**Hand-over after the visit to a wine growers' co-operative**

The co-operative's members farm steep, close-planted plots. Tractors slip there and pack the soil, and drivers are scarce. They want a battery-electric tool carrier on two rubber tracks that straddles one row and works alone. The co-operative would take 40 a year and hire them out. Its own mechanics will service them with hand tools.

- **Rows:** 1.05 to 1.30 m apart. Hedges are trimmed to 300 mm wide and 1.65 m high, with bare trunks below 0.7 m. One person must change the spacing between plots without jacking the machine up.
- **Tools:** members' tools clamp to 50 mm square bars. Carry 150 kg at each front corner and 250 kg at each rear corner, each raised on its own.
- **Weeding:** supply a hoe that works to within 50 mm of the row, spares the trunks and survives a buried stone. Other shares for wider rows are accepted.
- **Ground:** slopes to 55 %, climbed with all four payloads and tools raised. Average ground pressure under 50 kPa fully loaded.
- **Pace:** at least 4.5 km/h under manual control, and 1.8 km/h alone on slopes to 25 %.
- **Energy:** 8 hours' work, recharged within 2.5 hours.
- **Mass and height:** under 2.3 t with the hoe, for the members' trailers. The shed door is 2.5 m high.
- **Safety:** if it touches someone ahead, it must stop before anything hard reaches them. Stop functions to ISO 13849, PL d. A dead machine must be towable.
- **Weather:** outdoors all year, -10 to 40 °C, with mud, dust and rain.

It is a middle-priced machine: members compare it with a small tractor and its driver.

Our shop cuts, folds, welds, machines and paints steel and wires machines. Regular suppliers offer castings, forgings, mouldings, rubber, springs, gears, hydraulics, electric drives and circuit boards.

---

## What the slope and the rows ask

Robot and payloads come to 1,700 + 800 = 2,500 kg. I size the drives for 2,700 kg, as welded steel tends to come out heavy.

- **Standing on 55 %:** 2,700 × 9.81 × 0.482 = 12.8 kN, or 6.4 kN a track. On a sprocket of 218 mm pitch radius that is 1,390 N m.
- **Climbing:** 8 % rolling resistance brings it to 1,590 N m a side.
- **Soil:** two belts 230 wide with 1,404 mm on the ground carry 26.5 kN / 0.646 m² = 41 kPa.

## Over the row, with the weight low

| Choice | Taken | Rejected, and why |
|---|---|---|
| Stance | Two hulls joined by an arch | A carrier in one alley has 750 mm between hedges, so about 550 mm over its tracks. On a 55 % cross slope its centre of mass must lie below 275 / 0.55 = 500 mm. Astride the row the limit is 635 / 0.55 = 1,155 mm. |
| Batteries | In the hulls, centred 750 mm up | In the roof, 304 kg would sit 1.25 m higher and lift the whole centre of mass by about 0.2 m. |
| Row setting | Legs slide on a cross beam | Bolted steps need the tracks off the ground. |
| Track mounting | Each track rocks 3° each way on a pivot | Fixed tracks would twist the arch on every bump. |
| Drive | Motor and wheel gearbox on the track frame | A motor in the hull would need a chain across the rocking pivot. |

The track centres stand 1,040 to 1,300 mm apart, so each belt runs mid-alley. The motors stand inboard of the belts. Their guards leave 368 mm for the trunks, the narrowest place low in the tunnel.

## Track units

The motor gives 25 N m, 36 at peak. Through 70:1 at 94 % that is 1,645 and about 2,365 N m. At 4,400 rpm the belt runs at 5.2 km/h, though the motor's 7.5 kW holds rated torque only to 3.4 km/h. The 32 N m spring brake holds 2,240 N m at the sprocket against the 1,390 needed.

Peak torque in reverse puts 2 × 2,365 / 0.218 = 21.7 kN on the idler. The recoil spring is therefore caged at 36 mm × 614 N/mm = 22.1 kN. It gives 20 mm more for a stone, at 34.4 kN. It is caged on its grease cylinder, so taking up belt wear leaves the preload alone.

Four of the five rollers sit in two rocking bogies. Wheel axles lie in open slots, so a wheel comes out with its axle.

## An arch that changes width

Each leg carries a 300 mm sleeve on a 100 × 100 × 8 beam, with bronze pads, felt wipers and grease. I estimate the steering twist at 11 kN m. In the beam that is 11 × 10⁶ / (2 × 92² × 8) = 81 MPa. On the sleeve's two lines of five M12 bolts, 174 mm apart, it is about 13 kN a bolt.

A 16 kN electric cylinder moves each leg 130 mm while the robot drives, so the tracks walk apart instead of scrubbing. The slide should ask about 7 kN greased and 15 kN dry, both to be tested.

## Four lifts

The front carriers are parallelograms, which keep the tool level. The rear lifts use an arm and a top link.

- **Front:** 150 kg on 343 mm links asks 505 N m. A 6 kN cylinder on its shortest lever, 0.16 m, gives about 950.
- **Rear:** the post tips as it rises, so 250 kg at the tool bar acts on up to 0.514 m and asks 1,260 N m. A 10 kN cylinder at 0.295 m gives 2,950.

The rear arm hangs on its cylinder by a slot, so the gauge wheel can follow the ground. Web and floor plates close the arm to a box against twist.

## A hoe that gives way

A powered, sensed tine would need four more drives. Instead, the trunk pushes a feeler back, whose lever pulls the trailing tine aside; a spring returns both. Of two tines that face across a row, one is set 260 mm back so that their feelers pass.

For stones, an M8 8.8 bolt holds the shank 100 mm from its pivot. It shears at 36.6 mm² × 480 MPa = 17.6 kN. With the share point 450 mm below the pivot, that is 3.9 kN at the share.

## Pieces for forty machines a year

Patterns and dies don't pay at this number, so most pieces are flat-cut, folded, sawn or turned.

| Family | Material | Process and what it asks |
|---|---|---|
| Track frame plates | S355, mostly 8 to 15 mm | Laser, some folded; welded |
| Legs, inner walls | S355, 4 to 8 mm | Laser; welded |
| Hull skin, floor, tails | S235, 3 to 5 mm | Laser, press brake; unbroken welds |
| Roof, leg covers | DC01, 2 mm | Laser, press brake |
| Beam, tool bars, tine arms | S355 box section | Sawn, drilled |
| Pivot hubs | S355 thick tube | Turned; seats bored after welding, which would distort them |
| Lift, bogie and tine pins | 42CrMo4 | Turned, ground, hard-chromed |
| Track pivot pin | Hardened shaft steel | Turned, ground, hard-chromed |
| Sprocket, idler disc | Wear steel 450 HB, 20 mm | Laser, drilled |
| Rollers | C45 | Turned |
| Belt guides | HDPE | Sawn, milled |
| Panes | Acrylic, 3 mm | Laser |

Belts, gearboxes, motors, inverters, cylinders, battery modules, safety cushions, gauge wheels and shares are bought.

## Power, cables and stopping

Each hull holds four 12.8 V, 360 Ah modules: 51.2 V and 18.4 kWh. The inverter's fins stand outside the sealed hull; 300 W at 0.12 K/W warms them by 36 K.

The cells must not be charged below 0 °C, and motors that brake downhill charge them too. Each module therefore has a 150 W heating mat, fed from its own cells, and the control board keeps the main and charge contactors open until the cells reach 5 °C. From -10 °C a module of 38 kg takes 38 × 1.1 × 15 = 627 kJ, or 70 minutes. With losses I estimate 80 minutes, and 1.6 kWh for all eight modules; holding them warm then takes about 0.3 kW.

Motor cables leave through the hull floor and hang in a slack run, because the track rocks. Battery, charging and tail cables run one above another along the side wall, so each module lifts out past them. Supply, CAN and stop circuits climb the legs and enter the roof through brushed slots that allow the width travel.

Stop buttons, bumper strips, contactor contacts and a radio stop go to a two-channel controller in the roof. It stops the drives first and drops the contactors 0.5 s later.

## Building and servicing

1. Weld the frames, hulls and lifts, then bore the bush seats.
2. Build the wheels, cage the springs under a press, and fit the drives and belts.
3. Fit electronics and batteries into each hull, then its carriers and lifts, then hang its track unit on the pivot.
4. Clamp the hoes to the rear bars.
5. Stand both sides parallel, bolt the beam's sleeves to the legs, pin the width cylinders and close the roof.

Deck lids, hatches and leg panels come off with screws, the left front lid once the guard that stands on it is off. Hand tools do for these; a recoil spring's cage may be opened only under a press. The lift, bogie and tine pivots and the sleeves have grease nipples. The gearbox disconnects for towing, and each track frame has 32 mm shackle holes at both ends.

## Check against the brief

The model doesn't yet have the laser scanners, the soft contact wings, the cushions for tools that reach ahead, the hand control, or the wider shares and longer feelers that are asked for below.

- **Row spacing:** the range is met, 1,040 to 1,300 mm. One person is to set it without a jack, by the hand control still to be chosen, but only while driving; the force that this takes is to be tested.
- **Hedge:** met with the hoe at work; raised right up, its levers would brush the foliage by about 15 mm. In a row the control must therefore keep them below 0.7 m, among the bare trunks; from share points to lever screws the hoe is about 615 mm high, so the shares then clear level soil by about 85 mm. The tunnel is about 385 mm wide at 1.65 m, with about 1.87 m under the arch.
- **Payloads:** the bars are 50 mm square, each with its own lift, as asked. The cylinders are strong enough for loads centred on the tool bars; the pins are to be load-tested. The rear cylinder's upper pin spans 80 mm. At 1,260 / 0.295 = 4.3 kN it bears up to 4,300 × 95 / 8 = 51,000 N mm. In a 12 mm pin that would be 300 MPa, too much under a hanging load, so the pin is 20 mm thick, for 51,000 / 785 = 65 MPa, with a cylinder eye to match. The cylinder's lower pin is 12 mm thick, as the arm's web leaves hardly any room for a thicker one's eye. It bears 4,300 × 61 / 8 = 33,000 N mm, or 193 MPa, and is therefore of 42CrMo4 like the lift's turned pins.
- **Hoeing:** 30 mm from the row at 1.05 m spacing, which leaves 20 mm for steering error; to be tested. At 1.30 m the 400 mm shares leave 155 mm, so wider shares and longer feelers are needed. Sparing trunks is to be tested, and so is the shear bolt on a buried stone.
- **55 % slope:** to be tested. On paper it is 1,645 against 1,590 N m, a margin of only 3 %, which soft soil can use up; the drives then need a higher ratio or stronger motors. Tipping isn't shown: the centre of mass with payloads raised must be worked out, against the 1,155 mm limit across the slope and the belts' ends up and down it.
- **Ground pressure:** 41 kPa on average against 50, met; uneven loading raises it locally.
- **Speed:** the drives reach 5.2 km/h, met on open ground; inside a row, where trunks may still trip the scanners asked for below, 4.5 km/h is to be tested. The hand control is still to be chosen. Alone it is set to 2 km/h to 25 % and 1.2 km/h on steeper ground, provided that the contact stop below proves good.
- **Eight hours:** 36.9 kWh allows 4.6 kW on average. At -10 °C, 1.6 kWh goes into warming the cells, 2.4 into holding them warm, and the control must keep 1.6 back for the next thaw, which leaves 3.9 kW. What a day's work draws is still to be worked out, and the eight hours are to be tested in mild weather and in frost.
- **Charging:** 360 Ah at 180 A takes 2 h, with a separate charger on each hull at the same time; the taper at the end is to be tested. Missed by a machine that has frozen through at -10 °C: it warms for 1.3 h first, which makes 3.3 h, and longer if the cells take less current when they are just above freezing. In frost it should be plugged in straight after work; the co-operative must be asked whether it can, or else the mats need about 400 W a module.
- **Mass:** 1,830 kg budgeted with the hoe, against 2,300. The steel may bring it to about 2,075 kg, still inside the limit, but the scanners, wings and extra cushions come on top, so it must be weighed. With full payloads in the hoe's place, 2,075 kg leaves the drive only about 2 % in hand on 55 %, which those additions may use up.
- **Height:** 2,212 mm to the aerial's tip, under the 2,500 mm door, met.
- **Contact stop:** ahead of the tracks, at the speeds set for driving alone, I estimate 60 mm of the cushion's 80 mm travel; to be tested on wet ground. Down a 25 % slope that takes a grip of about 0.7, and stopping within all 80 mm still takes about 0.53; where the soil gives less than that, deeper cushions are needed. Missed at the faster pace under hand control, in the gap of 640 mm or more between the cushions, where only cameras watch, and with any tool that reaches ahead of them. Before release it needs a PL d laser scanner on each hull, since the trunks hide one alley from the other, to slow it to the pace for driving alone before anyone is touched; their fields may leave out only the trunks. Soft contact wings must close the gap but for the trunks at every row spacing, and any tool that reaches ahead needs its own cushion in the stop circuit. Where the scanners sit, how they tell trunks from people and how the wings follow the row spacing are to be worked out.
- **PL d:** the controller is rated for it; the whole chain is still to be assessed.
- **Towing:** to be tested; the disconnects and shackle holes are there. Disconnected, the tracks have no brake, so the machine must be held first.
- **Weather:** gaskets, seals and drains are in place; sealing is to be tested. The pocket beside each rear tower stays open to rain and relies on its drain. In frost the heating mats warm the cells before charging and before driving; the time this takes is to be tested. At 40 °C the inverter's fins reach 76 °C; whether it and the cells in the sealed hull stay cool enough must be worked out.
- **Price:** not costed; before release it must be set against a small tractor and its driver.

The width slide is another weak spot: run dry, it leaves the cylinder about 1 kN, so it needs a stronger one unless the test shows less drag.

design.py (build123d, millimetres) builds the pieces and their assembly, and ends with product, the parts list, where each made piece names the folder of its shop programs. Its other words: bodies: what moves as one, the first standing still; joins: how the copies of a body hold; rolls: how it runs on the floor; cables: drawn only; order: each copy with the way it comes from, and how far; show: about six seconds of the product at work; along: threaded on before the wire is fixed; digs: goes into the ground; yearly: how many are made in a year; spec: the ratings, loads, sizes and flows of such a product. Part 1 of 7:

FILE: design.py
"""A battery-electric tool carrier on two rubber tracks that straddles one row of vines.

Sizes are in the robot's own frame, in which it drives toward -x; STANCE turns that on the floor.
Those of a side are given for the right one (+y); the left one mirrors it.
Screws in tapped holes go in with medium thread locker, which also seals those that pass a gasket.
"""
from collections import namedtuple
from functools import cache
from math import atan2, cos, degrees, hypot, pi, radians, sin, tan

from build123d import *


STANCE = Rot(0, 0, 90)

# ---- Bought: spring pin ISO 8752, shoulder screw ISO 7379 and flanged bush
SPRING_PIN_D = 6  # nominal diameter: that of the drilled hole
SPRING_PIN_L = 30  # length
SPRING_PIN_WALL = 1.2  # wall thickness
SPRING_PIN_CHAMFER = 1.3  # length of the tapered ends
SPRING_PIN_SLOT = 0.72  # slot width, fitted
ShoulderScrew = namedtuple("ShoulderScrew", "d length thread pitch thread_l neck neck_l head head_h key socket")  # the thread's length takes in the neck
STAY_BOLT, SPRING_BOLT = ShoulderScrew(12, 30, 10, 1.5, 16, 7.91, 3, 18, 8, 6, 4.9), ShoulderScrew(10, 10, 8, 1.25, 13, 6.25, 2.8, 16, 7, 5, 4.2)
SHOULDER_SCREW_RELIEF = 2  # grinding relief under the head, where the shoulder doesn't guide
FLANGED_BUSH_BORE = 40  # shaft diameter
FLANGED_BUSH_OD = 44  # housing bore
FLANGED_BUSH_L = 26  # length in all, flange included
FLANGED_BUSH_FLANGE = 53  # flange diameter
FLANGED_BUSH_WALL = 2.0  # wall and flange thickness
FLANGED_BUSH_CH = 1  # length of the 20 degree lead-in outside

# ---- Track: rubber belt 230 x 72 x 58, a stock mini-excavator size
TRACK_Y, AXLE_Z, SPROCKET_X = 520, 260, 740
BELT_W, BELT_PITCH, BELT_LINKS, BELT_IN, BELT_OUT = 230, 72, 58, 207, 235
SPROCKET_TEETH, SPROCKET_TIP, WHEEL_T = 19, 228, 20
PITCH_R = SPROCKET_TEETH * BELT_PITCH / (2 * pi)
WHEEL_BASE = (BELT_LINKS - SPROCKET_TEETH) * BELT_PITCH / 2
IDLER_X = SPROCKET_X - WHEEL_BASE
ROLLER_D, ROLLER_W, ROLLER_STEP, FIRST_ROLLER_X = 140, 184, 225, -420
ROLLER_Z = AXLE_Z - BELT_IN + ROLLER_D / 2
ROLLER_XS = [FIRST_ROLLER_X + k * ROLLER_STEP for k in range(5)]
BEARING_BORE, BEARING_D, BEARING_W, BEARING_SEAT, BEARING_PRESS = 25, 52, 15, 75, 0.02  # ball bearing 6205-2RS in a roller
# The idler's axle, of 42CrMo4, bears 190 MPa at full recoil, and 470 in the fillet at its shoulder
IDLER_BORE, IDLER_BEARING_D, IDLER_BEARING_W, IDLER_FILLET = 30, 62, 16, 0.6  # roller bearing NJ 206
IDLER_SEAT, IDLER_SHOULDER_D, IDLER_AXLE_D = BEARING_SEAT + BEARING_W - IDLER_BEARING_W, 37, 46
SEAL_W, SEAL_SEAT, WHEEL_HALF = 10, 92, 103  # a cassette seal keeps the soil off each bearing
AXLE_D, AXLE_HALF, CARRIER_T, WAIST_D, WAIST_W = 31, 105, 12, 76, 84
AXLE_SPACER, IDLER_SPACER, LINK_SPACER = (32, 25.2), (38, 30.2), (28, 20.5)  # outside and bore
# A wheel is 2 narrower than its welded fork. Slotted shims are hung on its axle once it is in: 0.5 to 2 thick, as each fork asks
SHIM_T, SHIM_RIM = 1, 10
AXLE_SLOT, IDLER_SLOT, AXLE_JAW, AXLE_CAP_D, SOCKET_WAY_D = BEARING_BORE + 0.2, IDLER_BORE + 0.2, 30, 44, 30  # each axle lies in slots that open away from its load
HUB_D, IDLER_HUB_D, IDLER_FLANGE_D, IDLER_PCD = 70, 84, 144, 116
BOGIE_XS, BOGIE_Z = [ROLLER_XS[k] + ROLLER_STEP / 2 for k in (0, 2)], 190
BOGIE_TOP, BOGIE_HORN, BOGIE_SWING, BOGIE_TUBE_D, BOGIE_PIN_D = 28, 75, 3, 40, 25
BOGIE_STOP_Z = BOGIE_Z + BOGIE_TOP * cos(radians(BOGIE_SWING)) + BOGIE_HORN * sin(radians(BOGIE_SWING))

# ---- Pivots: a hard-chromed pin of quenched and tempered steel runs in two wrapped bushes, whose seats are bored after welding. Grease goes in between the bushes and out under two wipers
PIN_PLAY, CHROME = 0.04, 0.02
PIN_UNDER = PIN_PLAY + 2 * CHROME  # a pin is ground so much under size
BUSH_L, WIPER_W, NIPPLE_M = 20, 4, 6
PIVOTS = {20: (23, 26), 25: (28, 32)}  # for a pin of that size, the seats of its bush and its wiper

# ---- Track frame
FRAME_HALF, CHEEK_T, FRAME_TOP, FRAME_CROWN = 138, 8, 395, 425
CHEEK_IN, CHEEK_OUT = TRACK_Y - FRAME_HALF - CHEEK_T, TRACK_Y + FRAME_HALF + CHEEK_T
OUTER_CHEEK = [(-755, FRAME_TOP), (-190, FRAME_TOP), (-140, 365), (-80, 235), (-40, 222), (110, 222), (215, FRAME_TOP), (520, FRAME_TOP), (530, 100), (445, 100),
               (400, 165), (190, 165), (175, 150), (110, 150), (90, 165), (-220, 175), (-245, 135), (-315, 113), (-380, 168), (-470, 178), (-530, 178), (-565, 110), (-730, 110), (-775, 190)]
WEB_XS, WEB_T, WEB_BOTTOM = (-145, 210, 495), 10, 232
BOX_ZS, BOX_T, GUSSET_W, GUSSET_END = (236, 383), 8, 96, 820  # the box, and the ribs that run on above and below the overhung drive
GUSSET_KNEE, GUSSET_TAPER = (640, 141), (60, 50)
BOX_DRAIN_D = 30  # lets out the water that gets in through the webs
TOW_HOLES, TOW_D = [(-700, 148), (880, 145)], 32  # for shackles, to lash and to tow
TOP_RAIL_XS, TOP_RAIL_Z = [-683 + 93 * k for k in range(5)], 340
LOW_RAIL_XS, LOW_RAIL_Z = [-553 + 86 * k for k in range(4)], 244.5
RAIL_W, RAIL_H, RAIL_END = 20, 25, 22
FRONT_HOOD, REAR_HOOD, GUIDE_XS = (-750, -190), (215, 490), (-345, 355)
HOOD_SLOTS = [(265, WHEEL_T + 16), (60, 96)]  # length and width: for the idler, and for the belt's guide lugs on their way round it
GUIDE, GUIDE_SCREWS, GUIDE_RAMP, GUIDE_COUNTERBORE = (240, 25, 40), 160, 8, (16, 15)
PIVOT_Z, PIVOT_D, PIVOT_TUBE_D, PIVOT_SWING = 330, 40, 70, 3
PIVOT_BOSS, PIVOT_SPIGOT_D, PIVOT_END_D, PIVOT_RING = (72, 20), 60, 32, 3  # an O-ring lies round the flange of each bush
BUFFER_X, BUFFER_Y, BUFFER_D, BUFFER_H, BUFFER_STUD, BUFFER_PAIR, BUFFER_SQUEEZE = 340, 366, 75, 50, 37, 84, 1
PAD, PAD_T, SEAT_T = (160, 76), 12, 15  # under and over each pair of buffers
# The recoil spring is caged on a grease cylinder, so that taking up the belt leaves its preload as it is. 614 N/mm: 22.1 kN caged,
# 34.4 kN at full recoil; the drive's peak torque in reverse puts 21.8 kN on the idler. Hot-coiled, tempered and set, as track springs are:
# 634 MPa at full recoil, where EN 13906-1 allows such a bar about 800
SPRING_Z, SPRING_D, SPRING_WIRE, SPRING_COILS, SPRING_FREE, SPRING_L, RECOIL = 296, 124, 24, 5.5, 271, 235, 20
TAKE_UP = (-20, 30)  # of the idler: back to fit the belt, forward as it wears
YOKE_T, SPRING_SEAT_T, FLANGE_T, PISTON_D, CAGE_D, CAGE_FLAT, THRUST_RIB = 20, 15, 15, 40, 24, 10, 90
FLANGE_X = WEB_XS[0] - WEB_T / 2 + TAKE_UP[0] - FLANGE_T
YOKE_X, PIVOT_PLATE_Y = FLANGE_X - SPRING_L, FRAME_HALF - 15
DRIVE_PCD, DRIVE_SPIGOT, SPROCKET_PCD, SPROCKET_BORE, RATIO = 200, 150, 236, 200, 70
MOTOR_SPIGOT, MOTOR_RECESS, MOTOR_FLANGE_T = 110, 4, 12  # the motor centres in the gearbox, H7/h6
TERMINAL_BOX, GLAND_GRID, GLAND_H = (66, 111, 63), 30, 25  # width, top above the axis, middle from the flange; four glands M20
GUARD_TOP, GUARD_HALF, GUARD_LUG, GUARD_SCREW_ZS = 390, 135, (40, 12), (220, 305)
GUARD_L, TENSION_COVER, TENSION_COVER_SCREWS = 190, [(-283, 272), (-112, 272), (-152, 366), (-283, 366)], [(-266, 290), (-126, 282), (-266, 350), (-176, 354)]
VALVE_WAY = [(-226, 278), (-144, 278), (-144, 314), (-226, 314)]  # a grease gun and a socket reach the cylinder's valve straight through it
BUMPER_FRONT, BUMPER_BACK, BUMPER_Z, BUMPER_H, BUMPER_HALF, ARM_T = -1275, -1160, 286, 110, 200, 6
BUMPER_BOLTS = [(x, z) for x in (-725, -637) for z in (214, 268)]
BUMPER_SLOT = 112  # between the centres of its ends
CUSHION_SCREWS = (-130, 0, 130)

# ---- Hull
INNER_Y, OUTER_Y, INNER_T, WALL_T = 315, 700, 6, 4
HULL_IN, HULL_OUT = INNER_Y + INNER_T, OUTER_Y - WALL_T
PIVOT_TUBE_L = OUTER_Y - HULL_IN - PIVOT_BOSS[1] - 2 * FLANGED_BUSH_WALL - 1  # the flanges of its bushes take the side load
BOTTOM_Z, FLOOR_T, DECK_Z, LID_T = 615, 5, 935, 3
GASKET_T, GASKET_FIT, GASKET_SPACER, GASKET_HOLE = 3, 2, (10, 5.3), 9.6  # foam, squeezed by a third down to its spacers, which it grips
FLOOR_Z, LEDGE_Z = BOTTOM_Z + FLOOR_T, DECK_Z - LID_T - GASKET_FIT - FLOOR_T
PAD_Z = BOTTOM_Z - SEAT_T - BUFFER_H + BUFFER_SQUEEZE
LEG_FRONT, LEG_REAR, BULKHEAD_X = -680, -320, 596
LEG_X = (LEG_FRONT + LEG_REAR) / 2
NOSE_Y, NOSE_TIP_Z, CREASE_X, NOSE_SWEEP, NOSE_LEAN = 421, 555, -766, 0.65, 0.09
TAB_Z, TAB_X = 1350, -825
NOSE = [(LEG_FRONT, TAB_Z), (TAB_X, TAB_Z), (TAB_X, 1320), (-745, 1210), (-965, 955), (-912, NOSE_TIP_Z), (-800, NOSE_TIP_Z), (-700, 596)]
NOSE_HOLES = [(-870, 959), (-836, 934), (-865, 910), (-887, 895), (-845, 875), (-883, 840), (-855, 832), (-812, 822), (-842, 787),
              (-872, 752), (-830, 730), (-867, 702), (-840, 665), (-877, 632), (-849, 628), (-813, 617), (-837, 580)]
TAIL = [(915, DECK_Z), (905, 862), (795, 812), (700, BOTTOM_Z)]
KEEL = [(-525, 572), (-285, 453), (-60, 270), (60, 270), (285, 453), (480, BOTTOM_Z)]
KEEL_RIB_X, KEEL_RIB = 70, [(HULL_IN, BOTTOM_Z), (HULL_OUT, BOTTOM_Z), (HULL_OUT, 590), (400, 560), (366, 526), (366, 420), (HULL_IN + 12, 300), (HULL_IN, 300)]
SHOULDER_Y, SHOULDER_Z, SHOULDER_RISE = 607, 1178, 0.75
RECESS = [(570, 897), (680, 897), (680, 735), (548, 672)]
GRILLE_X, GRILLE_AT, WORK_LAMP, WORK_LAMP_SCREWS = -734, (550, 828), (650, 818), 104
HATCH_X, HATCH_Z, HATCH_W, HATCH_H, HATCH_LAP = -505, 945, 254, 430, 21
SHIELD = [(120, 756), (262, 632), (68, 269)]
SHIELD_BOLTS, SHIELD_T = [(-108, 730), (108, 730), (-200, 651), (0, 651), (200, 651)], 10
SHIELD_COVER, SHIELD_SCREWS = [(65, 590), (148, 515), (62, 385)], [(0, 568), (-118, 513), (118, 513), (-48, 414), (48, 414)]
LID_SPLIT, DECK_BAR, DECK_LEDGE, LID_END_YS = 215, 44, 24, (450, 567)
FRONT_LID_SCREWS = [(x, y) for x in (-285, -50, 185) for y in (HULL_IN + 12, HULL_OUT - 12)] + [(x, y) for x in (LEG_REAR + 13, LID_SPLIT - 13) for y in LID_END_YS]
REAR_LID_SCREWS = ([(x, y) for x in (245, 455, 665) for y in (HULL_IN + 12, HULL_OUT - 12)] + [(880, 530), (880, HULL_OUT - 12)]
                   + [(x, y) for x in (LID_SPLIT + 13, BULKHEAD_X + 22) for y in LID_END_YS])
AIR_SLOT, AIR_STEP, AIR_SLOTS = (38, 10), 17, 14  # the cooling air leaves through the floor behind the grille

# ---- Leg and cap
LEG_LEAN, KNEE_Z, LEG_OUT, LEG_TOP = 0.28, 1230, (505, 1200), 1868
CAP_Z, CAP_IN, CAP_OUT, CAP_FLARE, LEG_TOP_T = 1638, 76, 405, 90, 8
CAP_SCREWS, LEG_BOLTS = [(y, z) for y in (228, 292) for z in (1672, 1698)], [(x, 622) for x in (-60, 60)]
LEG_PANEL_W, LEG_PANEL_L, LEG_PANEL_AT, LEG_PANEL_LAP = 330, 560, 295, 30
LEG_INNER_T, SADDLE_RIB_X, SADDLE_RIB_Z, BOSS_D = 5, 85, 1770, 24
COVER_DEPTH, COVER_X, COVER_TOP, COVER_T = 75, (-662, -328), 1818, 2
COVER_LUGS, COVER_SCREW, MARKER_WAY = (110, 480), 48, (0, 200)
MARKER_AT, RUNNING_LIGHT, LIGHT_STRIP, LIGHT_SCREWS = (290, -14), [(469, 1002), (620, 1071)], (220, 18), [(-116, 0), (116, 0)]
STATION_BOLTS = [(338, 1594), (372, 1489)]
SCREEN_BOLTS = [(372, 1050), (372, 1350)]
STATION_Y, STATION_TUBE, STATION_PATH, STATION_BARS = -400, 40, [(-25, 1088), (100, 1660), (-130, 1862)], (1594, 1489)
STATION_DRAIN_D = 12  # in the foot under the post, whose brace is open at the top

# ---- Roof: each ring is front x, side y, rear x, front and rear corner, height
ROOF_FLOOR, ROOF_BELT, ROOF_TOP = (-794, 590, -150, 90, 90, 1882), (-863, 655, -106, 94, 160, 2021), (-802, 597, -160, 30, 130, 2100)
ROOF_T, ROOF_CORNER, PANE_T, PANE_LAP = 2, 0.9, 3, 14
ROOF_IN = ROOF_FLOOR[5] + ROOF_T
# The lid laps over the tray's rim as a drip edge. Behind that, foam tape is squeezed by a third between a flange of each
RIM_INSET, DRIP_Z, ROOF_FLANGE, TAPE, TAPE_FIT = 6, 2017, 20, (10, 6), 4
LID_FLANGE_Z = ROOF_BELT[5] + ROOF_T + TAPE_FIT
PANE_GASKET_T, PANE_GASKET_FIT = 2, 1.4  # foam
PANE_SLIDE = 2  # a long pane is located by its middle screws; in heat and frost it slides under the others, in slots
CENTRE_WINDOW = [(-106, -124), (106, -124), (147, -38), (-147, -38)]
LAMP_WINDOW = [(150, -124), (493, -124), (535, -20), (186, -36)]
CORNER_WINDOW = [(-40, -124), (40, -124), (40, -20), (-40, -20)]
SIDE_WINDOW = [(-169, -122), (169, -122), (213, -20), (-213, -20)]
REAR_WINDOW = [(-393, -76), (393, -76), (409, -28), (-409, -28)]
TRIM_SCREWS, TRIM_PILOT, SPARE_GLANDS = [(u, -122) for u in (-345, 0, 345)], 3.7, [(-250, -515), (-200, -495)]
# Each leg carries a sleeve that slides on the cross beam. The steering's twist, 11 kN m at rated torque, puts 81 MPa in the beam and 13 kN on a saddle bolt
BEAM, BEAM_WALL, FOOT, WIDENING, SLEEVE, SLEEVE_T, SLEEVE_PLAY, WEAR_PAD = 100, 8, (110, 30, 30), 130, (100, 400), 15, 0.3, (66, 60, 3)
SLEEVE_Y, SLEEVE_L, SLEEVE_IN = sum(SLEEVE) / 2, SLEEVE[1] - SLEEVE[0], BEAM + 2 * (WEAR_PAD[2] + SLEEVE_PLAY)
FELT_T, FELT_SQUEEZE = 5, 0.6  # a sleeve has four pads and a felt wiper at each end, and is filled with grease between
BEAM_Z = ROOF_IN + FOOT[2] + BEAM / 2
SLEEVE_Z = BEAM_Z - BEAM / 2 - WEAR_PAD[2]
SADDLE_X, SADDLE_W, SADDLE_T, SADDLE_BOLTS = 87, 38, SLEEVE_Z - SLEEVE_T - LEG_TOP - LEG_TOP_T, [65 * k for k in range(-2, 3)]
FOOT_YS = [s * y for s in (-1, 1) for y in (SLEEVE[0] - FOOT[1] / 2, SLEEVE[1] + WIDENING + FOOT[1] / 2)]
SADDLE_SLOT, BRUSH_T, BRUSH_LAP = (SADDLE_W + 8, SLEEVE_L + WIDENING + 8), 1.5, 6  # saddles and cables travel in slots of the roof's floor that brushes close
FOOT_BOLTS = (-25, 25)
WIDTH_RAM_X, WIDTH_EYES, LUG_END, CASE_FORK, ROD_FORK, SLEEVE_LUG_T = -610, (22, 347), 19, 28, 34, 10  # the cylinders that set the width lie ahead of the beam
ARCH_WAY, ARCH_WAY_D = (-356, 232), 40  # the cables leave the leg here
ROOF_POSTS = [(x, y) for x in (-700, -260) for y in (-330, 330)]
GNSS, DOME, WHIP = [(-470, -415), (-470, 415)], (-704, 0), (-300, -560)
CAMERAS = [(-735, 0, 180), (-700, -492, 228), (-700, 492, 132), (-395, -560, 270), (-395, 560, 90)]  # x, y, heading
COMPUTER_CASE, RECEIVER_CASE = (110, 130, 70, 45, 3, 5), (70, 110, 40, 45, 1, 3)  # depth, width, height, screws at, columns and rows of sockets
CAMERA_CASE, LIGHT_BAR_CASE, SAFETY_CASE = (44, 60, 92, 20, 1, 1), (24, 280, 90, 110, 1, 1), (44, 180, 50, 70, 1, 7)
AERIAL_SOCKET = (-14, -60)  # on the safety controller
COMPUTER, RECEIVER, SAFETY, LIGHT_BARS = (-310, 0), (-300, -150), (-222, 0), [(-772, -340, 180), (-772, 340, 180), (-172, 0, 0)]

# ---- Front carrier: a parallelogram
FRONT_Y, FRONT_PIVOT, LINK_GAP = (HULL_IN + NOSE_Y) / 2, (-748, 692), 210
LINK_L, LINK_RISE, LINK_W, LINK_T, LINK_EYE, FORK = 343, 19, 50, 8, 190, 46
HEAD_PIN = (FRONT_PIVOT[0] - LINK_L * cos(radians(LINK_RISE)), FRONT_PIVOT[1] + LINK_L * sin(radians(LINK_RISE)))
FRONT_ROD_EYE = (FRONT_PIVOT[0] - LINK_EYE * cos(radians(LINK_RISE)), FRONT_PIVOT[1] + LINK_EYE * sin(radians(LINK_RISE)))
FRONT_CASE_EYE, HEAD_T, FRONT_BAR, FRONT_BAR_Y = (-797, 1245), 8, (-19, LINK_GAP / 2), (245, 675)
HEAD_FACE = [(-32, -32), (-67, 47), (-67, 163), (-32, 242)]
TOOL_BAR, SOCKET, TUBE_WALL, SOCKET_PLAY = 50, 60, 4, 1  # 50 mm square tool bar
SOCKET_L, SOCKET_SCREW_Y = 190, 80
PIN_D, LINK_HUB_D, FLAG_L, FLAG_T = 20, 36, 65, 4
FRONT_RANGE, REAR_RANGE = (-40, 4), (-17, 10)
CLEVIS = {12: (20, 4, 3.2, 5.5), 20: (30, 5, 5, 8)}  # clevis pins ISO 2341 B: head, its height, cross hole, and that from the end

# ---- Rear lift: arm, top link and post
REAR_Y, TOWER_GAP, TOWER_T, TOWER_FOOT = 450, 80, 8, 695
TOWER_IN, TOWER_OUT = REAR_Y - TOWER_GAP / 2 - TOWER_T, REAR_Y + TOWER_GAP / 2 + TOWER_T
TOWER = [(BULKHEAD_X + WALL_T, FLOOR_Z), (700, FLOOR_Z), (891, 830), (925, DECK_Z), (795, 1228), (715, 1228), (TOWER_FOOT, DECK_Z), (TOWER_FOOT, LEDGE_Z), (BULKHEAD_X + WALL_T, LEDGE_Z)]
POCKET_DRAIN, POCKET_DRAIN_D = (650, (HULL_IN + TOWER_IN) / 2), 30  # the pocket between inner wall and tower is open to the rain
TOWER_WINDOW = [(775, 1135), (752, 1065), (848, 965)]
ARM_PIVOT, POST_PIN, LINK_PIVOT, POST_TOP = (650, 665), (1085, 660), (765, 895), (1030, 1185)
REAR_CASE_EYE, REAR_ROD_EYE, REAR_BAR, REAR_BAR_L = (778, 1185), (935, 775), (1160, 590), 650
REAR_BAR_Y, REAR_BAR_WALL, BAR_PLAY = TRACK_Y, 6, 1.2  # the play takes the tube's tolerance (EN 10219) and both coats
# The arm hangs on its cylinder by a slot. The gauge wheel meets level ground at -13.6 degrees; with the cylinder run right out it follows the ground 70 down and 85 up
FLOAT, FLOAT_WAY = 40, -57
LIFT_ARM = [(618, 645), (650, 630), (800, 680), (900, 700), (990, 685), (1075, 626), (1115, 642), (1115, 682), (1000, 768), (955, 802), (915, 802), (800, 752), (640, 700), (618, 682)]
# Web and floor close the arm to a box, against the twist that tines and gauge wheel put on it. The web dips under the cylinder's eye
ARM_WEB, ARM_FLOOR = [(645, 695), (800, 745), (880, 752), (935, 722), (1000, 722), (1090, 693)], [(672, 644), (800, 686), (900, 706), (992, 691), (1060, 644)]
POST = [(1002, 1212), (1052, 1218), (1140, 1070), (1150, 950), (1122, 925), (1132, 645), (1205, 635), (1210, 548), (1060, 555), (1045, 700), (1045, 900), (1015, 930), (1008, 1060)]
TOP_LINK_W = 24
TOP_LINK_Y = TOWER_IN - 0.5 - TOP_LINK_W / 2

# ---- Cultivator, from the middle of its tool bar
# At the narrowest width the rows stand 1040 apart. Each share then hoes to 25 from its row, and its feeler reaches 70 past it; wider rows take wider shares and longer feelers
TOOL_TILT, TOOL_BEAM_Y, TINE_YS = 5, 560, (240, 800)
STAGGER = (260, 23)  # of two tines that face each other across a row, one is set back and up: their feelers pass each other, and both shares run equally deep
TOOL_W, TOOL_H, TOOL_START, TOOL_BEAM_END, CLAMP_T, BLOCK_Z, BLOCK_T = 50, 70, 40, 1130, 10, 40, 20
STEM, STEM_X, STEM_TOP, GAUGE_Z, GAUGE_D, GAUGE_W, GAUGE_OFFSET = 40, TOOL_BEAM_END + TOOL_W / 2 - SOCKET_PLAY, 200, -165, 420, 165, 145
CLAMP = [(-50, -55), (150, -45), (150, 40), (60, 50), (40, 88), (-45, 88)]
# Each tine trails on an upright hinge; its y runs toward the row of vines that it works. A vine sweeps the feeler back, whose lever pulls on the stay
# and so swings the share up to 110 aside, by 13 degrees; a spring brings both back to the lever's stop
HINGE_X, HINGE_ZS, HINGE_LUG_T, HINGE_NIPPLE, TINE_ARM = 150, (-83, 54), 15, -32, (120, 420)
HINGE_TOP = HINGE_ZS[1] + HINGE_LUG_T
HINGE_JAW = [(35, HINGE_ZS[0] - HINGE_LUG_T), (112, HINGE_ZS[0] - HINGE_LUG_T), (112, HINGE_TOP), (50, HINGE_TOP)]
# The stay is two straps, above and below lug and lever. 2 kN on the share's side puts 10 kN in it, and 45 MPa of shear in its bolts
STAY_ANCHOR, SPRING_ANCHOR, STAY_W, STAY_T, STAY_PLAY, STAY_WASHER = (HINGE_X, -110), (185, 40), 24, 6, 0.5, (18, 12.1, 1.5)
STAY_ZS = (HINGE_ZS[1] - STAY_PLAY - STAY_T, HINGE_TOP + STAY_PLAY)
TINE_CARRIER_T, LEVER_T, LEVER_W, LEVER_WAY, LEVER_HOLES = 15, HINGE_LUG_T, 28, 146, (34, 66)
# The lever stops on the carrier's face: at rest by its heel, so far ahead of the rod, and swept back by its tail, so far behind it
LEVER_HEEL, LEVER_TAIL, LEVER_PIN_WAY = 30, 50, 90
FEELER_AT, FEELER_HUB, FEELER_SWING = (402, TOOL_W / 2 + TINE_CARRIER_T + LINK_HUB_D / 2), (-245, HINGE_ZS[1] - 0.5), 35
FEELER_Z, FEELER_WAY, FEELER_R, FEELER_RUNS, FEELER_BENDS = -300, 37, 50, (150, 50, 60), (35, -32)  # at working depth it rides 110 above the soil
LEVER_Z, FEELER_TOP = HINGE_TOP - LEVER_T / 2, HINGE_TOP + 4
TINE_CARRIER = [(230, -35), (380, -45), (395, -130), (370, -330), (410, -335), (445, -145), (530, -145), (660, -85), (675, -20), (540, 10), (505, 67), (364, 67), (356, 35), (230, 35)]
TINE_SHANK = [(460, -25), (720, -15), (790, -70), (795, -140), (865, -150), (865, -230), (790, -235), (755, -375), (648, -470), (600, -470), (710, -360), (740, -230), (740, -120), (705, -85), (460, -85)]
# At 3.9 kN on the share the M8 bolt (8.8) shears, and the tool bar bears 170 MPa. The shank folds back until its nose meets the stop:
# the share is then out of the soil, and still clear of the gauge tyre
ARM_BOLTS, SHANK_BOLT, SHEAR_BOLT, SHANK_T = [(262, 0), (345, 0)], (535, -55), (635, -52), 20
FOLD, FOLD_STOP = 37, (30, SHANK_T, 15)
SHARE_RAKE, SHARE_T, SHARE_SCREWS, SHARE_THREAD = 45, 8, [(20, 0), (60, 0)], 20
SHARE_SEAT = Pos(615, 0, -455) * Rot(0, -SHARE_RAKE, 0)

# ---- Electrics
MODULE, MODULE_XS, MODULE_Y = (215, 320, 260), [-197 + 222 * k for k in range(4)], 512
POLE_X, POLE_Y, MODULE_BOLT_Y, MODULE_PLUG, BUSBAR_T, LUG_TURN = 70, -110, 148, 40, 3, 90  # plus lies at -POLE_X; both poles on one edge: a module fits its busbars one way only
HANDLE, HANDLE_Y, MODULE_RAIL, MODULE_RAIL_X = (100, 50, 40), 100, (780, 10, 20), 90
MODULE_NOTCH, MODULE_FOOT = (30, 24), 8  # a long key reaches each bolt from above, down a notch in the module's end
TRAY, TRAY_AT, TRAY_T = (240, 340), (HATCH_X, 515), 8
TRAY_SCREWS = [(TRAY_AT[0] + x, TRAY_AT[1] + y) for x in (-108, 45) for y in (-158, 158)]
# The inverter is sealed into the leg's front wall with its fins and fan outside, behind the grille: 300 W at 0.12 K/W warm it by 36 K
INVERTER_AT, INVERTER, INVERTER_FLANGE, INVERTER_WAY = (GRILLE_AT[0], 806), (200, 150, 65), (242, 184, 4), (202, 144)  # sizes up, across and deep
INVERTER_SCREWS, FIN, FAN = [(106 * k, 83 * s) for k in (-1, 0, 1) for s in (-1, 1)], (196, 2, 24), (140, 25)
INVERTER_STUDS = {name: (30 * k - 60, 0, INVERTER[2] + 10) for k, name in enumerate(("plus", "minus", "U", "V", "W"))}
INVERTER_SOCKETS = {name: (INVERTER[0] / 2 + 10, 40 * k - 40, 40) for k, name in enumerate(("bus", "motor", "precharge"))}
# x, y, length, width, height, columns and rows of studs
TRAY_UNITS = {"Converter": (-550, 645, 120, 70, 45, 0, 0), "Contactor": (-520, 537, 56, 70, 66, 1, 2), "Charge contactor": (-428, 520, 56, 70, 66, 1, 2),
              "Fuse block": (-436, 412, 70, 110, 40, 2, 3), "Cylinder fuses": (-428, 650, 56, 70, 35, 1, 2)}
STUD_ROWS, PLUG_H, PLUG_STRIP, PLUG_GRID = 26, 10, 9, (30, 24)
BOARD, BOARD_AT, BOARD_T, BOARD_CORNER, STANDOFF = (120, 120), (-548, 425), 1.6, 3, 10
BOARD_HOLES = [(x * (BOARD[0] / 2 - 5), y * (BOARD[1] / 2 - 5)) for x in (-1, 1) for y in (-1, 1)]
BOARD_PLUGS = {"bumper": (-43, -50), "front ram": (-28, -50), "marker": (-15, -50), "roof": (5, -50), "rear ram": (26, -50), "battery": (42, -50),
               "work lamp": (-43, 50), "running light": (-30, 50), "supply": (-15, 50), "inverter": (1, 50), "tail lamp": (16, 50), "contactor": (38, 50),
               "stop": (46, -24), "pilot": (48, -4), "charge contactor": (48, 16)}
WAY_D, POWER_WAY, MODULE_WAY, NOSE_WAY, RAM_WAY, TOWER_WAY = 40, (336, 811), (475, 900), (670, 900), (371, 1010), (675, 895)  # cable ways in the walls
MOTOR_WAY, BUMPER_WAY = (540, 336), (-655, 345)  # cable ways in the floor
SLACK_Z, SLACK_STEP, SLACK_RUN = 475, 18, 45  # from there the cables hang down and run level, one above the other: that is their slack for the track's swing
# The cables to the tail run one above the other between the modules and the side wall, so that each module lifts out past them
LANE = {"battery": 11, "stop": 5, "ram supply": 8, "tail lamp": 5, "charge plus": 11, "ram bus": 5, "charge minus": 11, "key": 5, "pilot": 5, "main": 11}
SMALL_WAY_D, LANE_WAY, LANE_SLOT, LANE_STEP = 20, (683, 834), (146, 18), 14
LANE_UP = {name: LANE_STEP * ((len(LANE) - 1) / 2 - k) for k, name in enumerate(LANE)}
SWITCH_M, SWITCH_FLAT, SWITCH_STUDS = 50, 24, [(0, 14, -60), (0, -14, -60)]  # the main switch
MOTOR_CABLES, ENTRY_STEP, POWER_STEP, TWIN = (11, 11, 11, 8), 22, 14, 6
# rubber entries that seal round their cables and grip them: length, width, wall, and (place, size) of each cable
ENTRIES = {"Motor entry": (88, 22, FLOOR_T, [((k - 1.5) * ENTRY_STEP, d) for k, d in enumerate(MOTOR_CABLES)]),
           "Power entry": (70, 18, WALL_T, [((k - 1.5) * POWER_STEP, d) for k, d in enumerate(MOTOR_CABLES)]),
           "Tail entry": (*LANE_SLOT, WALL_T, [(LANE_UP[name], d) for name, d in LANE.items()]),
           "Lane entry": (*LANE_SLOT, WALL_T, [(LANE_UP[name], d) for name, d in LANE.items() if name != "battery"]),
           "Tower entry": (WAY_D, WAY_D, TOWER_T, [(-TWIN, 5), (TWIN, 8)]),
           "Ram entry": (WAY_D, WAY_D, WALL_T, [(-TWIN, 8), (TWIN, 5)]), "Nose entry": (WAY_D, WAY_D, WALL_T, [(-TWIN, 4), (TWIN, 5)]),
           "Loop entry": (WAY_D, WAY_D, WALL_T, [(-TWIN, 9), (TWIN, 12)]), "Bumper entry": (SMALL_WAY_D, SMALL_WAY_D, FLOOR_T, [(0, 6)]),
           "Marker entry": (SMALL_WAY_D, SMALL_WAY_D, WALL_T, [(0, 4)]), "Arch entry": (ARCH_WAY_D, ARCH_WAY_D, LEG_TOP_T, [(-TWIN, 9), (TWIN, 12)])}
GROMMETS = {"Lane grommet": (220, 44, WALL_T)}  # an open one, for the first module's own two leads
LOOP_WAYS, BREATHER_WAY = [(262, 1585), (292, 1480)], (670, 720)  # the sealed hull breathes through a membrane behind the grille

CLEAR = {3: 3.4, 4: 4.5, 5: 5.5, 6: 6.6, 8: 9, 10: 11, 12: 13.5, 16: 17.5, 20: 22}  # clearance holes; a hole at a thread's own size is tapped
ON_BASE = (Align.CENTER, Align.CENTER, Align.MIN)


# ======== Drawing aids

def holes(points, d):
    """Round holes in the open sketch."""
    with Locations(*points):
        Circle(d / 2, mode=Mode.SUBTRACT)


def outline(points, r=0, mode=Mode.ADD):
    """A polygon with rounded corners in the open sketch."""
    face = Face(Wire.make_polygon([(*p, 0) for p in points]))
    add(face.fillet_2d(r, face.vertices()) if r else face, mode=mode)


def toward(point, length, angle):
    return (point[0] + length * cos(radians(angle)), point[1] + length * sin(radians(angle)))


def ring_of(count, d, centre=(0, 0), start=0):
    return [toward(centre, d / 2, start + 360 * k / count) for k in range(count)]


def grown(points, by):
    """The polygon with its edges moved outward; by is one amount, or one for each edge."""
    count = len(points)
    by = by if isinstance(by, list) else [by] * count
    edges = [(points[k], points[(k + 1) % count]) for k in range(count)]
    turn = 1 if sum(a[0] * b[1] - b[0] * a[1] for a, b in edges) > 0 else -1
    lines = []
    for (a, b), amount in zip(edges, by):
        length = hypot(b[0] - a[0], b[1] - a[1])
        nx, ny = turn * (b[1] - a[1]) / length, turn * (a[0] - b[0]) / length
        lines.append((nx, ny, nx * a[0] + ny * a[1] + amount))
    return [((p[2] * q[1] - q[2] * p[1]) / (p[0] * q[1] - q[0] * p[1]), (p[0] * q[2] - q[0] * p[2]) / (p[0] * q[1] - q[0] * p[1]))
            for p, q in zip(lines[-1:] + lines, lines)]


def folded(facets, t, r, inward, welded_to=()):
    """One sheet of thickness t, folded with inside radius r through the given flat faces.

    Its metal lies toward inward from the first face. A face is folded from the first earlier one with
    which it shares an edge. Along the faces of other pieces that it is welded to, the inner edges meet."""
    def sides(face):
        return list(zip(face, face[1:] + face[:1]))

    def normal(face):
        return sum((Vector(a).cross(Vector(b)) for a, b in sides(face)), Vector()).normalized()

    faces, bends = [facets[0] if normal(facets[0]).dot(Vector(inward)) < 0 else facets[0][::-1]], []
    for k, face in enumerate(facets[1:], 1):
        parent, (a, b) = next((i, side) for i, done in enumerate(faces) for side in sides(done) if set(side) <= set(face))
        faces.append(face if (b, a) in sides(face) else face[::-1])
        bends.append((parent, k, a, b))
    own = [side for face in faces for side in sides(face)]
    others = [face[::-1] if any(side in own for side in sides(face)) else face for face in welded_to]
    normals, setback, turns = [normal(face) for face in faces + others], {}, {}
    for i, face in enumerate(faces):
        for a, b in sides(face):
            for j, other in enumerate(faces + others):
                if (b, a) in sides(other):
                    turns[a, b] = turn = normals[i].get_angle(normals[j]) * (1 if normals[i].cross(normals[j]).dot(Vector(b) - Vector(a)) > 0 else -1)
                    is_bend = any({i, j} == {p, c} for p, c, *_ in bends)
                    setback[a, b] = (r * is_bend + t * (turn > 0)) * tan(radians(abs(turn)) / 2) + 0.05 * (not is_bend)
    solids, trimmed = [], {}
    for face, n in zip(faces, normals):
        plane = Plane(face[0], z_dir=n)
        flat = grown([tuple(plane.to_local_coords(Vector(p)))[:2] for p in face], [-setback.get(side, 0) for side in sides(face)])
        corners = [plane.from_local_coords(p) for p in flat]
        trimmed.update(zip(sides(face), sides(corners)))
        solids.append(Solid.extrude(Face(Wire.make_polygon(corners)), n * -t))
    for parent, child, a, b in bends:
        along, n, turn, start = (Vector(b) - Vector(a)).normalized(), normals[parent], turns[a, b], trimmed[a, b][0]
        mine, theirs = ([(p - start).dot(along) for p in trimmed[side]] for side in ((a, b), (b, a)))
        relief = [t * any(end in other[2:] and other[1] != child for other in bends) for end in (a, b)]
        p, q = start + along * (max(mine[0], theirs[1]) + relief[0]), start + along * (min(mine[1], theirs[0]) - relief[1])
        axis = Axis(p - n * (r + t), along) if turn > 0 else Axis(p + n * r, -along)
        solids.append(Solid.revolve(Face(Wire.make_polygon([p, q, q - n * t, p - n * t])), abs(turn), axis))
    return solids[0].fuse(*solids[1:], tol=1e-4).clean().solid()


def strip(profile, span, place):
    """The faces of a sheet that follows a profile over a span; place(u, v, w) gives the point."""
    return [[place(*a, span[0]), place(*b, span[0]), place(*b, span[1]), place(*a, span[1])] for a, b in zip(profile, profile[1:])]


def along_x(y, z, x):
    return (x, y, z)


def along_y(x, z, y):
    return (x, y, z)


def turned(profile):
    """Revolves the (radius, z) profile about Z in the open part."""
    revolve(Face(Wire.make_polygon([(r, 0, z) for r, z in profile])), Axis.Z)


def box_section(w, h, wall):
    with BuildSketch() as section:
        RectangleRounded(w, h, 2 * wall)
        RectangleRounded(w - 2 * wall, h - 2 * wall, wall, mode=Mode.SUBTRACT)
    return section.sketch


def nose_x(y, z):
    return CREASE_X + NOSE_SWEEP * (y - OUTER_Y) + NOSE_LEAN * (DECK_Z - z)


def shoulder_x(y, z):
    return CREASE_X + NOSE_SWEEP * (y - OUTER_Y) + SHOULDER_RISE * (z - DECK_Z)


def running_light():
    """The seat of the light strip on the right shoulder."""
    a, b = (Vector(shoulder_x(y, z), y, z) for y, z in RUNNING_LIGHT)
    return Plane((a + b) / 2, x_dir=b - a, z_dir=(-1, NOSE_SWEEP, SHOULDER_RISE))


def leg_in(z):
    return INNER_Y - LEG_LEAN * (z - KNEE_Z)


def leg_out(z):
    return LEG_OUT[0] - LEG_LEAN * (z - LEG_OUT[1])


def roof_ring(ring):
    """Corners from the front right, round the right side and the rear, to the front left."""
    front, side, rear, a, b, z = ring
    right = [(front, side - a * ROOF_CORNER), (front + a, side), (rear - b, side), (rear, side - b * ROOF_CORNER)]
    return [(x, y, z) for x, y in right + [(x, -y) for x, y in right[::-1]]]


def roof_rim(by=0):
    """The outline of the tray's rim, grown by so much."""
    return grown([corner[:2] for corner in roof_ring(ROOF_BELT)], by - RIM_INSET)


TRAY_RIM = [(*p, ROOF_BELT[5] - ROOF_T / 2) for p in roof_rim()]
# the lid's sides pass just outside its flange, and run on down to the drip edge
LID_RIM = [tuple(a + (b - a) * (ROOF_TOP[5] - DRIP_Z) / (ROOF_TOP[5] - LID_FLANGE_Z - ROOF_T) for a, b in zip(top, (*p, LID_FLANGE_Z + ROOF_T))) for top, p in zip(roof_ring(ROOF_TOP), roof_rim(2.7))]


def roof_facet(k):
    """The lower facet that ends at corner k, from the middle of its upper edge: y runs up it, z points out."""
    top, low = TRAY_RIM, roof_ring(ROOF_FLOOR)
    a, b = Vector(top[k - 1]), Vector(top[k])
    return Plane((a + b) / 2, x_dir=a - b, z_dir=(a - b).cross(a - Vector(low[k - 1])))


LEG_UP = Vector(0, -LEG_LEAN, 1).normalized()
LEG_ACROSS = Vector(0, 1, LEG_LEAN).normalized()
LEG_INSIDE = Plane((LEG_X, INNER_Y, KNEE_Z), x_dir=(1, 0, 0), z_dir=-LEG_ACROSS)  # y runs up the leg, z into the tunnel
LEG_OUTSIDE = Plane((LEG_X, *LEG_OUT), x_dir=(1, 0, 0), z_dir=-LEG_ACROSS)
TAIL_FACES = [Plane(((a[0] + b[0]) / 2, 0, (a[1] + b[1]) / 2), x_dir=(0, 1, 0), z_dir=(a[1] - b[1], 0, b[0] - a[0])) for a, b in zip(TAIL, TAIL[1:])]
STOP_AT, TAIL_LAMP_AT = (TAIL_FACES[0].shift_origin(TAIL_FACES[0].from_local_coords((y, -2))) for y in (655, 565))
CHARGE_AT, KEY_AT, SWITCH_AT = (TAIL_FACES[2].shift_origin(TAIL_FACES[2].from_local_coords(p)) for p in ((590, 50), (655, 50), (600, -35)))  # under the tail
LEG_PANEL_SCREWS = [(x * (LEG_PANEL_W / 2 - 12), LEG_PANEL_AT + k * (LEG_PANEL_L / 2 - 12)) for x in (-1, 1) for k in (-1, -1 / 3, 1 / 3, 1)] + [(0, LEG_PANEL_AT + k * (LEG_PANEL_L / 2 - 12)) for k in (-1, 1)]
HATCH_SCREWS = [(HATCH_X + x * (HATCH_W / 2 + 11), HATCH_Z + k * (HATCH_H / 2 + 11)) for x in (-1, 0, 1) for k in ((-1, -1 / 3, 1 / 3, 1) if x else (-1, 1))]
FRONT_PINS = [(FRONT_PIVOT, -85), ((FRONT_PIVOT[0], FRONT_PIVOT[1] + LINK_GAP), 85)]  # centre, and the way that its flag points
HEAD_PINS = [((0, 0), 130), ((0, LINK_GAP), -130)]
HEAD_SCREWS = [Plane(((a[0] + b[0]) / 2, 0, (a[1] + b[1]) / 2), x_dir=(0, 1, 0), z_dir=(a[1] - b[1], 0, b[0] - a[0])).location for a, b in (HEAD_FACE[:2], HEAD_FACE[2:])]
REAR_PINS, POST_FLAG = [(ARM_PIVOT, 90), (LINK_PIVOT, -115)], 90
WINDOWS = {"Centre window": [(0, CENTRE_WINDOW)], "Lamp window": [(0, LAMP_WINDOW), (0, [(-u, v) for u, v in LAMP_WINDOW])],
           "Corner window": [(1, CORNER_WINDOW), (7, CORNER_WINDOW)], "Side window": [(2, SIDE_WINDOW), (6, SIDE_WINDOW)], "Rear window": [(4, REAR_WINDOW)]}
CAMERA_SCREWS = [toward((x, y), s * CAMERA_CASE[3], a + 90) for x, y, a in CAMERAS for s in (-1, 1)]
UNIT_SCREWS = [(x, y + s * case[3]) for (x, y, *_), case in ((COMPUTER, COMPUTER_CASE), (RECEIVER, RECEIVER_CASE), (SAFETY, SAFETY_CASE), *[(bar, LIGHT_BAR_CASE) for bar in LIGHT_BARS]) for s in (-1, 1)]
TRAY_UNIT_SCREWS = [(x + s * (length / 2 + 7), y) for x, y, length, *_ in TRAY_UNITS.values() for s in (-1, 1)]
DRIVE_BOLTS, MOTOR_BOLTS = ([p for k, p in enumerate(ring_of(12, DRIVE_PCD, start=15)) if (k % 3 == 1) == motor] for motor in (False, True))  # the gearbox stays fast when the motor comes off
GLANDS = [(u * GLAND_GRID / 2, TERMINAL_BOX[2] + v * GLAND_GRID / 2) for u in (-1, 1) for v in (1, -1)]
BOGIE_FLAG = 180
MODULE_BOLTS = [(x, MODULE_Y + s * MODULE_BOLT_Y) for x in MODULE_XS for s in (-1, 1)]


# ======== Track frame

def cheek_holes():
    holes([(x, TOP_RAIL_Z) for x in TOP_RAIL_XS] + [(x, LOW_RAIL_Z) for x in LOW_RAIL_XS], CLEAR[10])
    holes([(x, BOGIE_Z) for x in BOGIE_XS], BOGIE_PIN_D + 0.2)
    holes([(ROLLER_XS[4], ROLLER_Z)], SOCKET_WAY_D)
    holes(BUMPER_BOLTS, 8)


def make_outer_cheek():
    with BuildPart() as cheek:
        with BuildSketch(Plane.XZ):
            outline(OUTER_CHEEK, 8)
            cheek_holes()
            outline(VALVE_WAY, 5, Mode.SUBTRACT)
            holes(TENSION_COVER_SCREWS, 6)
        extrude(amount=CHEEK_T / 2, both=True)
    return cheek.part


def make_tension_cover():
    with BuildPart() as cover:
        with BuildSketch(Plane.XZ):
            outline(TENSION_COVER, 6)
            holes(TENSION_COVER_SCREWS, CLEAR[6])
        extrude(amount=COVER_T / 2, both=True)
    return cover.part

def make_inner_cheek():
    pad, half = PAD_Z - PAD_T, PAD[0] / 2
    horns = [p for x in (-BUFFER_X, BUFFER_X) for p in ((x - half - 30, FRAME_TOP), (x - half, pad), (x + half, pad), (x + half + 30, FRAME_TOP))]
    with BuildPart() as cheek:
        with BuildSketch(Plane.XZ):
            outline([OUTER_CHEEK[0], *horns, (830, FRAME_TOP), (885, 340), (885, 200), (918, 167), (918, 123), (900, 105), *OUTER_CHEEK[9:]], 8)
            cheek_holes()
            holes(TOW_HOLES, TOW_D)
            holes([toward((x, BOGIE_Z), FLAG_L, BOGIE_FLAG) for x in BOGIE_XS], 6)
            holes([(0, PIVOT_Z)], PIVOT_TUBE_D + 0.4)
            holes([(SPROCKET_X, AXLE_Z)], DRIVE_SPIGOT + 0.4)
            holes([(SPROCKET_X + x, AXLE_Z + z) for x, z in DRIVE_BOLTS + MOTOR_BOLTS], CLEAR[12])
        extrude(amount=CHEEK_T / 2, both=True)
    return cheek.part


def make_frame_web():
    with BuildPart() as web:
        with BuildSketch(Plane.YZ):
            with Locations((0, (WEB_BOTTOM + FRAME_TOP) / 2)):
                Rectangle(2 * FRAME_HALF, FRAME_TOP - WEB_BOTTOM)
            holes([(0, SPRING_Z)], CLEAR[20])
        extrude(amount=WEB_T / 2, both=True)
    return web.part


def make_box_plate():
    with BuildPart() as plate:
        Box(WEB_XS[2] - WEB_XS[1] - WEB_T, 2 * FRAME_HALF, BOX_T)
        Hole(BOX_DRAIN_D / 2)
    return plate.part


def make_low_gusset():
    profile = [(WEB_XS[2] + WEB_T / 2, BOX_ZS[0]), GUSSET_KNEE, (GUSSET_END, GUSSET_KNEE[1])]
    with BuildPart() as low:
        add(folded(strip([(profile[0][0] + 4.8, profile[0][1] + 4), *profile[1:]], (0, GUSSET_W), along_y), BOX_T, BOX_T, (0, 0, -1)))
    return low.part


def make_top_gusset():
    length = GUSSET_END - WEB_XS[2] - WEB_T / 2
    with BuildPart() as top:
        with BuildSketch():
            outline([(0, 0), (length, 0), (length, GUSSET_W - GUSSET_TAPER[1]), (length - GUSSET_TAPER[0], GUSSET_W), (0, GUSSET_W)])
        extrude(amount=BOX_T / 2, both=True)
    return top.part


def make_thrust_rib():  # backs the web where the grease piston bears on it
    with BuildPart() as rib:
        Box(THRUST_RIB, FRAME_HALF + PIVOT_PLATE_Y - WEB_T / 2, WEB_T, align=(Align.MIN, Align.MIN, Align.CENTER))
    return rib.part


def make_pivot_plate():
    with BuildPart() as plate:
        with BuildSketch(Plane.XZ):
            outline([(x, z) for x, zs in ((WEB_XS[0] + WEB_T / 2, (WEB_BOTTOM, FRAME_TOP)), (WEB_XS[1] - WEB_T / 2, (FRAME_TOP, WEB_BOTTOM))) for z in zs])
            holes([(0, PIVOT_Z)], PIVOT_TUBE_D + 0.4)
        extrude(amount=WEB_T / 2, both=True)
    return plate.part


def bushed_tube(d, length, bore, *seats):
    """A tube, drawn from its middle, with the same seats at each end: diameter and depth of each, from the mouth inward."""
    z = length / 2
    half = [(d / 2, z - 1), (d / 2 - 1, z)]
    for seat, depth in seats:
        half += [(seat / 2 + 0.5, z), (seat / 2, z - 0.5), (seat / 2, z - depth)]
        z -= depth
    half.append((bore / 2, z))
    turned(half + [(r, -z) for r, z in half[::-1]])


def pivot_hub(d, length, pin, nipple=None):
    """The hub for a pin of that size; its grease nipple points along x, so far from its middle."""
    bush, wiper = PIVOTS[pin]
    bushed_tube(d, length, pin + 1, (wiper, WIPER_W), (bush, BUSH_L))
    if nipple is not None:
        with Locations(Plane((d / 2, 0, nipple), z_dir=(1, 0, 0))):
            Hole(NIPPLE_M / 2, d / 2)


def make_pivot_tube():
    with BuildPart() as tube:
        bushed_tube(PIVOT_TUBE_D, PIVOT_TUBE_L, PIVOT_D + 2, (FLANGED_BUSH_OD, FLANGED_BUSH_L))
    return tube.part


def make_pivot_boss():
    """From the tunnel face of the inner wall along z."""
    r, top = PIVOT_BOSS[0] / 2, INNER_T + PIVOT_BOSS[1]
    spigot, bore = PIVOT_SPIGOT_D / 2, PIVOT_END_D / 2
    with BuildPart() as boss:
        turned([(bore + 1, 0), (spigot - 1, 0), (spigot, 1), (spigot, INNER_T), (r, INNER_T), (r, top - 1), (r - 1, top), (bore + 1, top), (bore, top - 1), (bore, 1)])
    return boss.part


def hood(span, slots=()):
    profile = [(-FRAME_HALF, FRAME_TOP), (-105, FRAME_CROWN), (105, FRAME_CROWN), (FRAME_HALF, FRAME_TOP)]
    add(folded(strip(profile, span, along_x), INNER_T, INNER_T, (0, 1, -1)))
    with Locations(*[(GUIDE_XS[span[0] > 0] + s * GUIDE_SCREWS / 2, 0, FRAME_CROWN) for s in (-1, 1)]):
        Hole(6 / 2)
    for length, width in slots:
        with Locations((span[0], 0, FRAME_CROWN)):
            Box(2 * length, width, 20, mode=Mode.SUBTRACT)


def make_front_hood():
    with BuildPart() as front:
        hood(FRONT_HOOD, HOOD_SLOTS)
    return front.part


def make_rear_hood():
    with BuildPart() as rear:
        hood(REAR_HOOD)
    return rear.part


def make_belt_guide():
    with BuildPart() as guide:
        Box(*GUIDE, align=ON_BASE)
        chamfer(guide.edges().filter_by(Axis.Y).group_by(Axis.Z)[-1], GUIDE_RAMP)
        with Locations((0, 0, GUIDE[2])):
            with GridLocations(GUIDE_SCREWS, 0, 2, 1):
                CounterBoreHole(CLEAR[6] / 2, GUIDE_COUNTERBORE[0] / 2, GUIDE_COUNTERBORE[1])
    return guide.part


def make_buffer_pad():
    with BuildPart() as pad:
        with BuildSketch():
            RectangleRounded(*PAD, 10)
            holes([(s * BUFFER_PAIR / 2, 0) for s in (-1, 1)], 12)
        extrude(amount=PAD_T / 2, both=True)
    return pad.part


def make_bogie_stop():
    with BuildPart() as stop:
        Box(2 * BOGIE_HORN + 20, 2 * FRAME_HALF, WEB_T)
    return stop.part


def make_motor_guard():
    """Its top is notched round the motor's terminal box, so that it comes off with the cables in place."""
    half = [(80, GUARD_TOP), (GUARD_HALF, 335), (GUARD_HALF, 190)]
    with BuildPart() as guard:
        add(folded(strip([(-x, z) for x, z in half[::-1]] + half, (-GUARD_L, 0), along_y), WALL_T, WALL_T, (1, 0, 0)))
        with BuildSketch(Plane.XY.offset(GUARD_TOP)):
            RectangleRounded(TERMINAL_BOX[0] + 10, 2 * TERMINAL_BOX[2] + TERMINAL_BOX[0] + 10, 8)
        extrude(amount=-WALL_T, mode=Mode.SUBTRACT)
        with Locations(*[Plane((0, -GUARD_LUG[0] / 2, z), z_dir=(1, 0, 0)) for z in GUARD_SCREW_ZS]):
            Hole(CLEAR[8] / 2)
    return guard.part


def make_guard_lug():
    low, high = GUARD_SCREW_ZS
    with BuildPart() as lug:
        with BuildSketch(Plane.YZ):
            with Locations((0, (low + high) / 2)):
                Rectangle(GUARD_LUG[0], high - low + GUARD_LUG[0])
            holes([(0, low), (0, high)], 8)
        extrude(amount=GUARD_LUG[1] / 2, both=True)
    return lug.part


def rail(xs):
    with Locations(((xs[0] + xs[-1]) / 2, 0, 0)):
        Box(xs[-1] - xs[0] + 2 * RAIL_END, RAIL_W, RAIL_H)
    with BuildSketch(Plane.XZ) as tapped:
        with Locations(*[(x, 0) for x in xs]):
            Circle(10 / 2)
    extrude(tapped.sketch, RAIL_W, both=True, mode=Mode.SUBTRACT)


def make_top_rail():
    with BuildPart() as top:
        rail(TOP_RAIL_XS)
    return top.part


def make_low_rail():
    with BuildPart() as low:
        rail(LOW_RAIL_XS)
    return low.part


def tapped_pin(d, length, thread, depth):
    """A pin with a tapped hole in each end, drawn from its middle."""
    Cylinder(d / 2, length)
    chamfer(edges().filter_by(GeomType.CIRCLE), 1)
    tapped_ends(length / 2, thread, depth)


def tapped_ends(half, thread, depth, ends=(1, -1), drilled=None):
    core, drilled = {6: 5, 8: 6.8, 12: 10.2}[thread], drilled or depth + thread / 2
    for s in ends:
        profile = [(0, 0), (thread / 2, 0), (thread / 2, depth), (core / 2, depth), (core / 2, drilled), (0, drilled + 0.3 * core)]
        revolve(Face(Wire.make_polygon([(r, 0, s * (half - z)) for r, z in profile])), Axis.Z, mode=Mode.SUBTRACT)


PIVOT_PIN_L = OUTER_Y + SHIELD_T - HULL_IN - PIVOT_BOSS[1]


def make_pivot_pin():
    """From its shoulder along z. Its bolt draws the shoulder against the hull's boss, so that it can neither turn nor shake."""
    r, neck, end = (PIVOT_D - PIN_UNDER) / 2, (PIVOT_END_D - PIN_UNDER) / 2, 1 - INNER_T - PIVOT_BOSS[1]
    with BuildPart() as pin:
        turned([(0, end), (neck - 1, end), (neck, end + 1), (neck, 0), (r, 0), (r, PIVOT_PIN_L - 1), (r - 1, PIVOT_PIN_L), (0, PIVOT_PIN_L)])
        tapped_ends(PIVOT_PIN_L, 12, 24, ends=(1,))
        tapped_ends(-end, 12, 24, ends=(-1,))
    return pin.part


def end_cap(d):
    with BuildSketch() as disc:
        Circle(d / 2)
        holes([(0, 0)], CLEAR[12])
    extrude(disc.sketch, INNER_T)


def make_pivot_cap():
    with BuildPart() as cap:
        end_cap(56)
    return cap.part


def make_axle_cap():
    with BuildPart() as cap:
        end_cap(AXLE_CAP_D)
    return cap.part


# ======== Wheels of the track

def bearing_seats(d, *shoulder):
    """The bore of a wheel: a seat for a bearing and its seal at each end. The outer ring turns, so its seat is M7; the spacer holds it against the shoulder."""
    end = WHEEL_HALF
    seat = (d - BEARING_PRESS) / 2
    half = [(seat + 1, end), (seat, end - 1), (seat, shoulder[0][1]), *shoulder]
    return half + [(r, -z) for r, z in half[::-1]]


def make_roller():
    r, end, waist = ROLLER_D / 2, ROLLER_W / 2, WAIST_W / 2
    half = [(WAIST_D / 2, waist), (r, waist), (r, end - 3), (r - 3, end), (HUB_D / 2, end), (HUB_D / 2, WHEEL_HALF - 1), (HUB_D / 2 - 1, WHEEL_HALF)]
    with BuildPart() as roller:
        turned(half + bearing_seats(BEARING_D, (23, BEARING_SEAT)) + [(r, -z) for r, z in half[::-1]])
    return roller.part


def make_idler_hub():
    r, rim, end, flange = IDLER_HUB_D / 2, IDLER_FLANGE_D / 2, WHEEL_HALF, WHEEL_T / 2
    seats = bearing_seats(IDLER_BEARING_D, (27, IDLER_SEAT), (27, IDLER_SEAT - 3), (25, IDLER_SEAT - 3))
    with BuildPart() as hub:
        turned([(r, flange), (rim, flange), (rim, flange + 15), (r, flange + 15), (r, end - 1), (r - 1, end), *seats, (r - 1, -end), (r, 1 - end)])
        with PolarLocations(IDLER_PCD / 2, 6):
            Hole(10 / 2)
    return hub.part
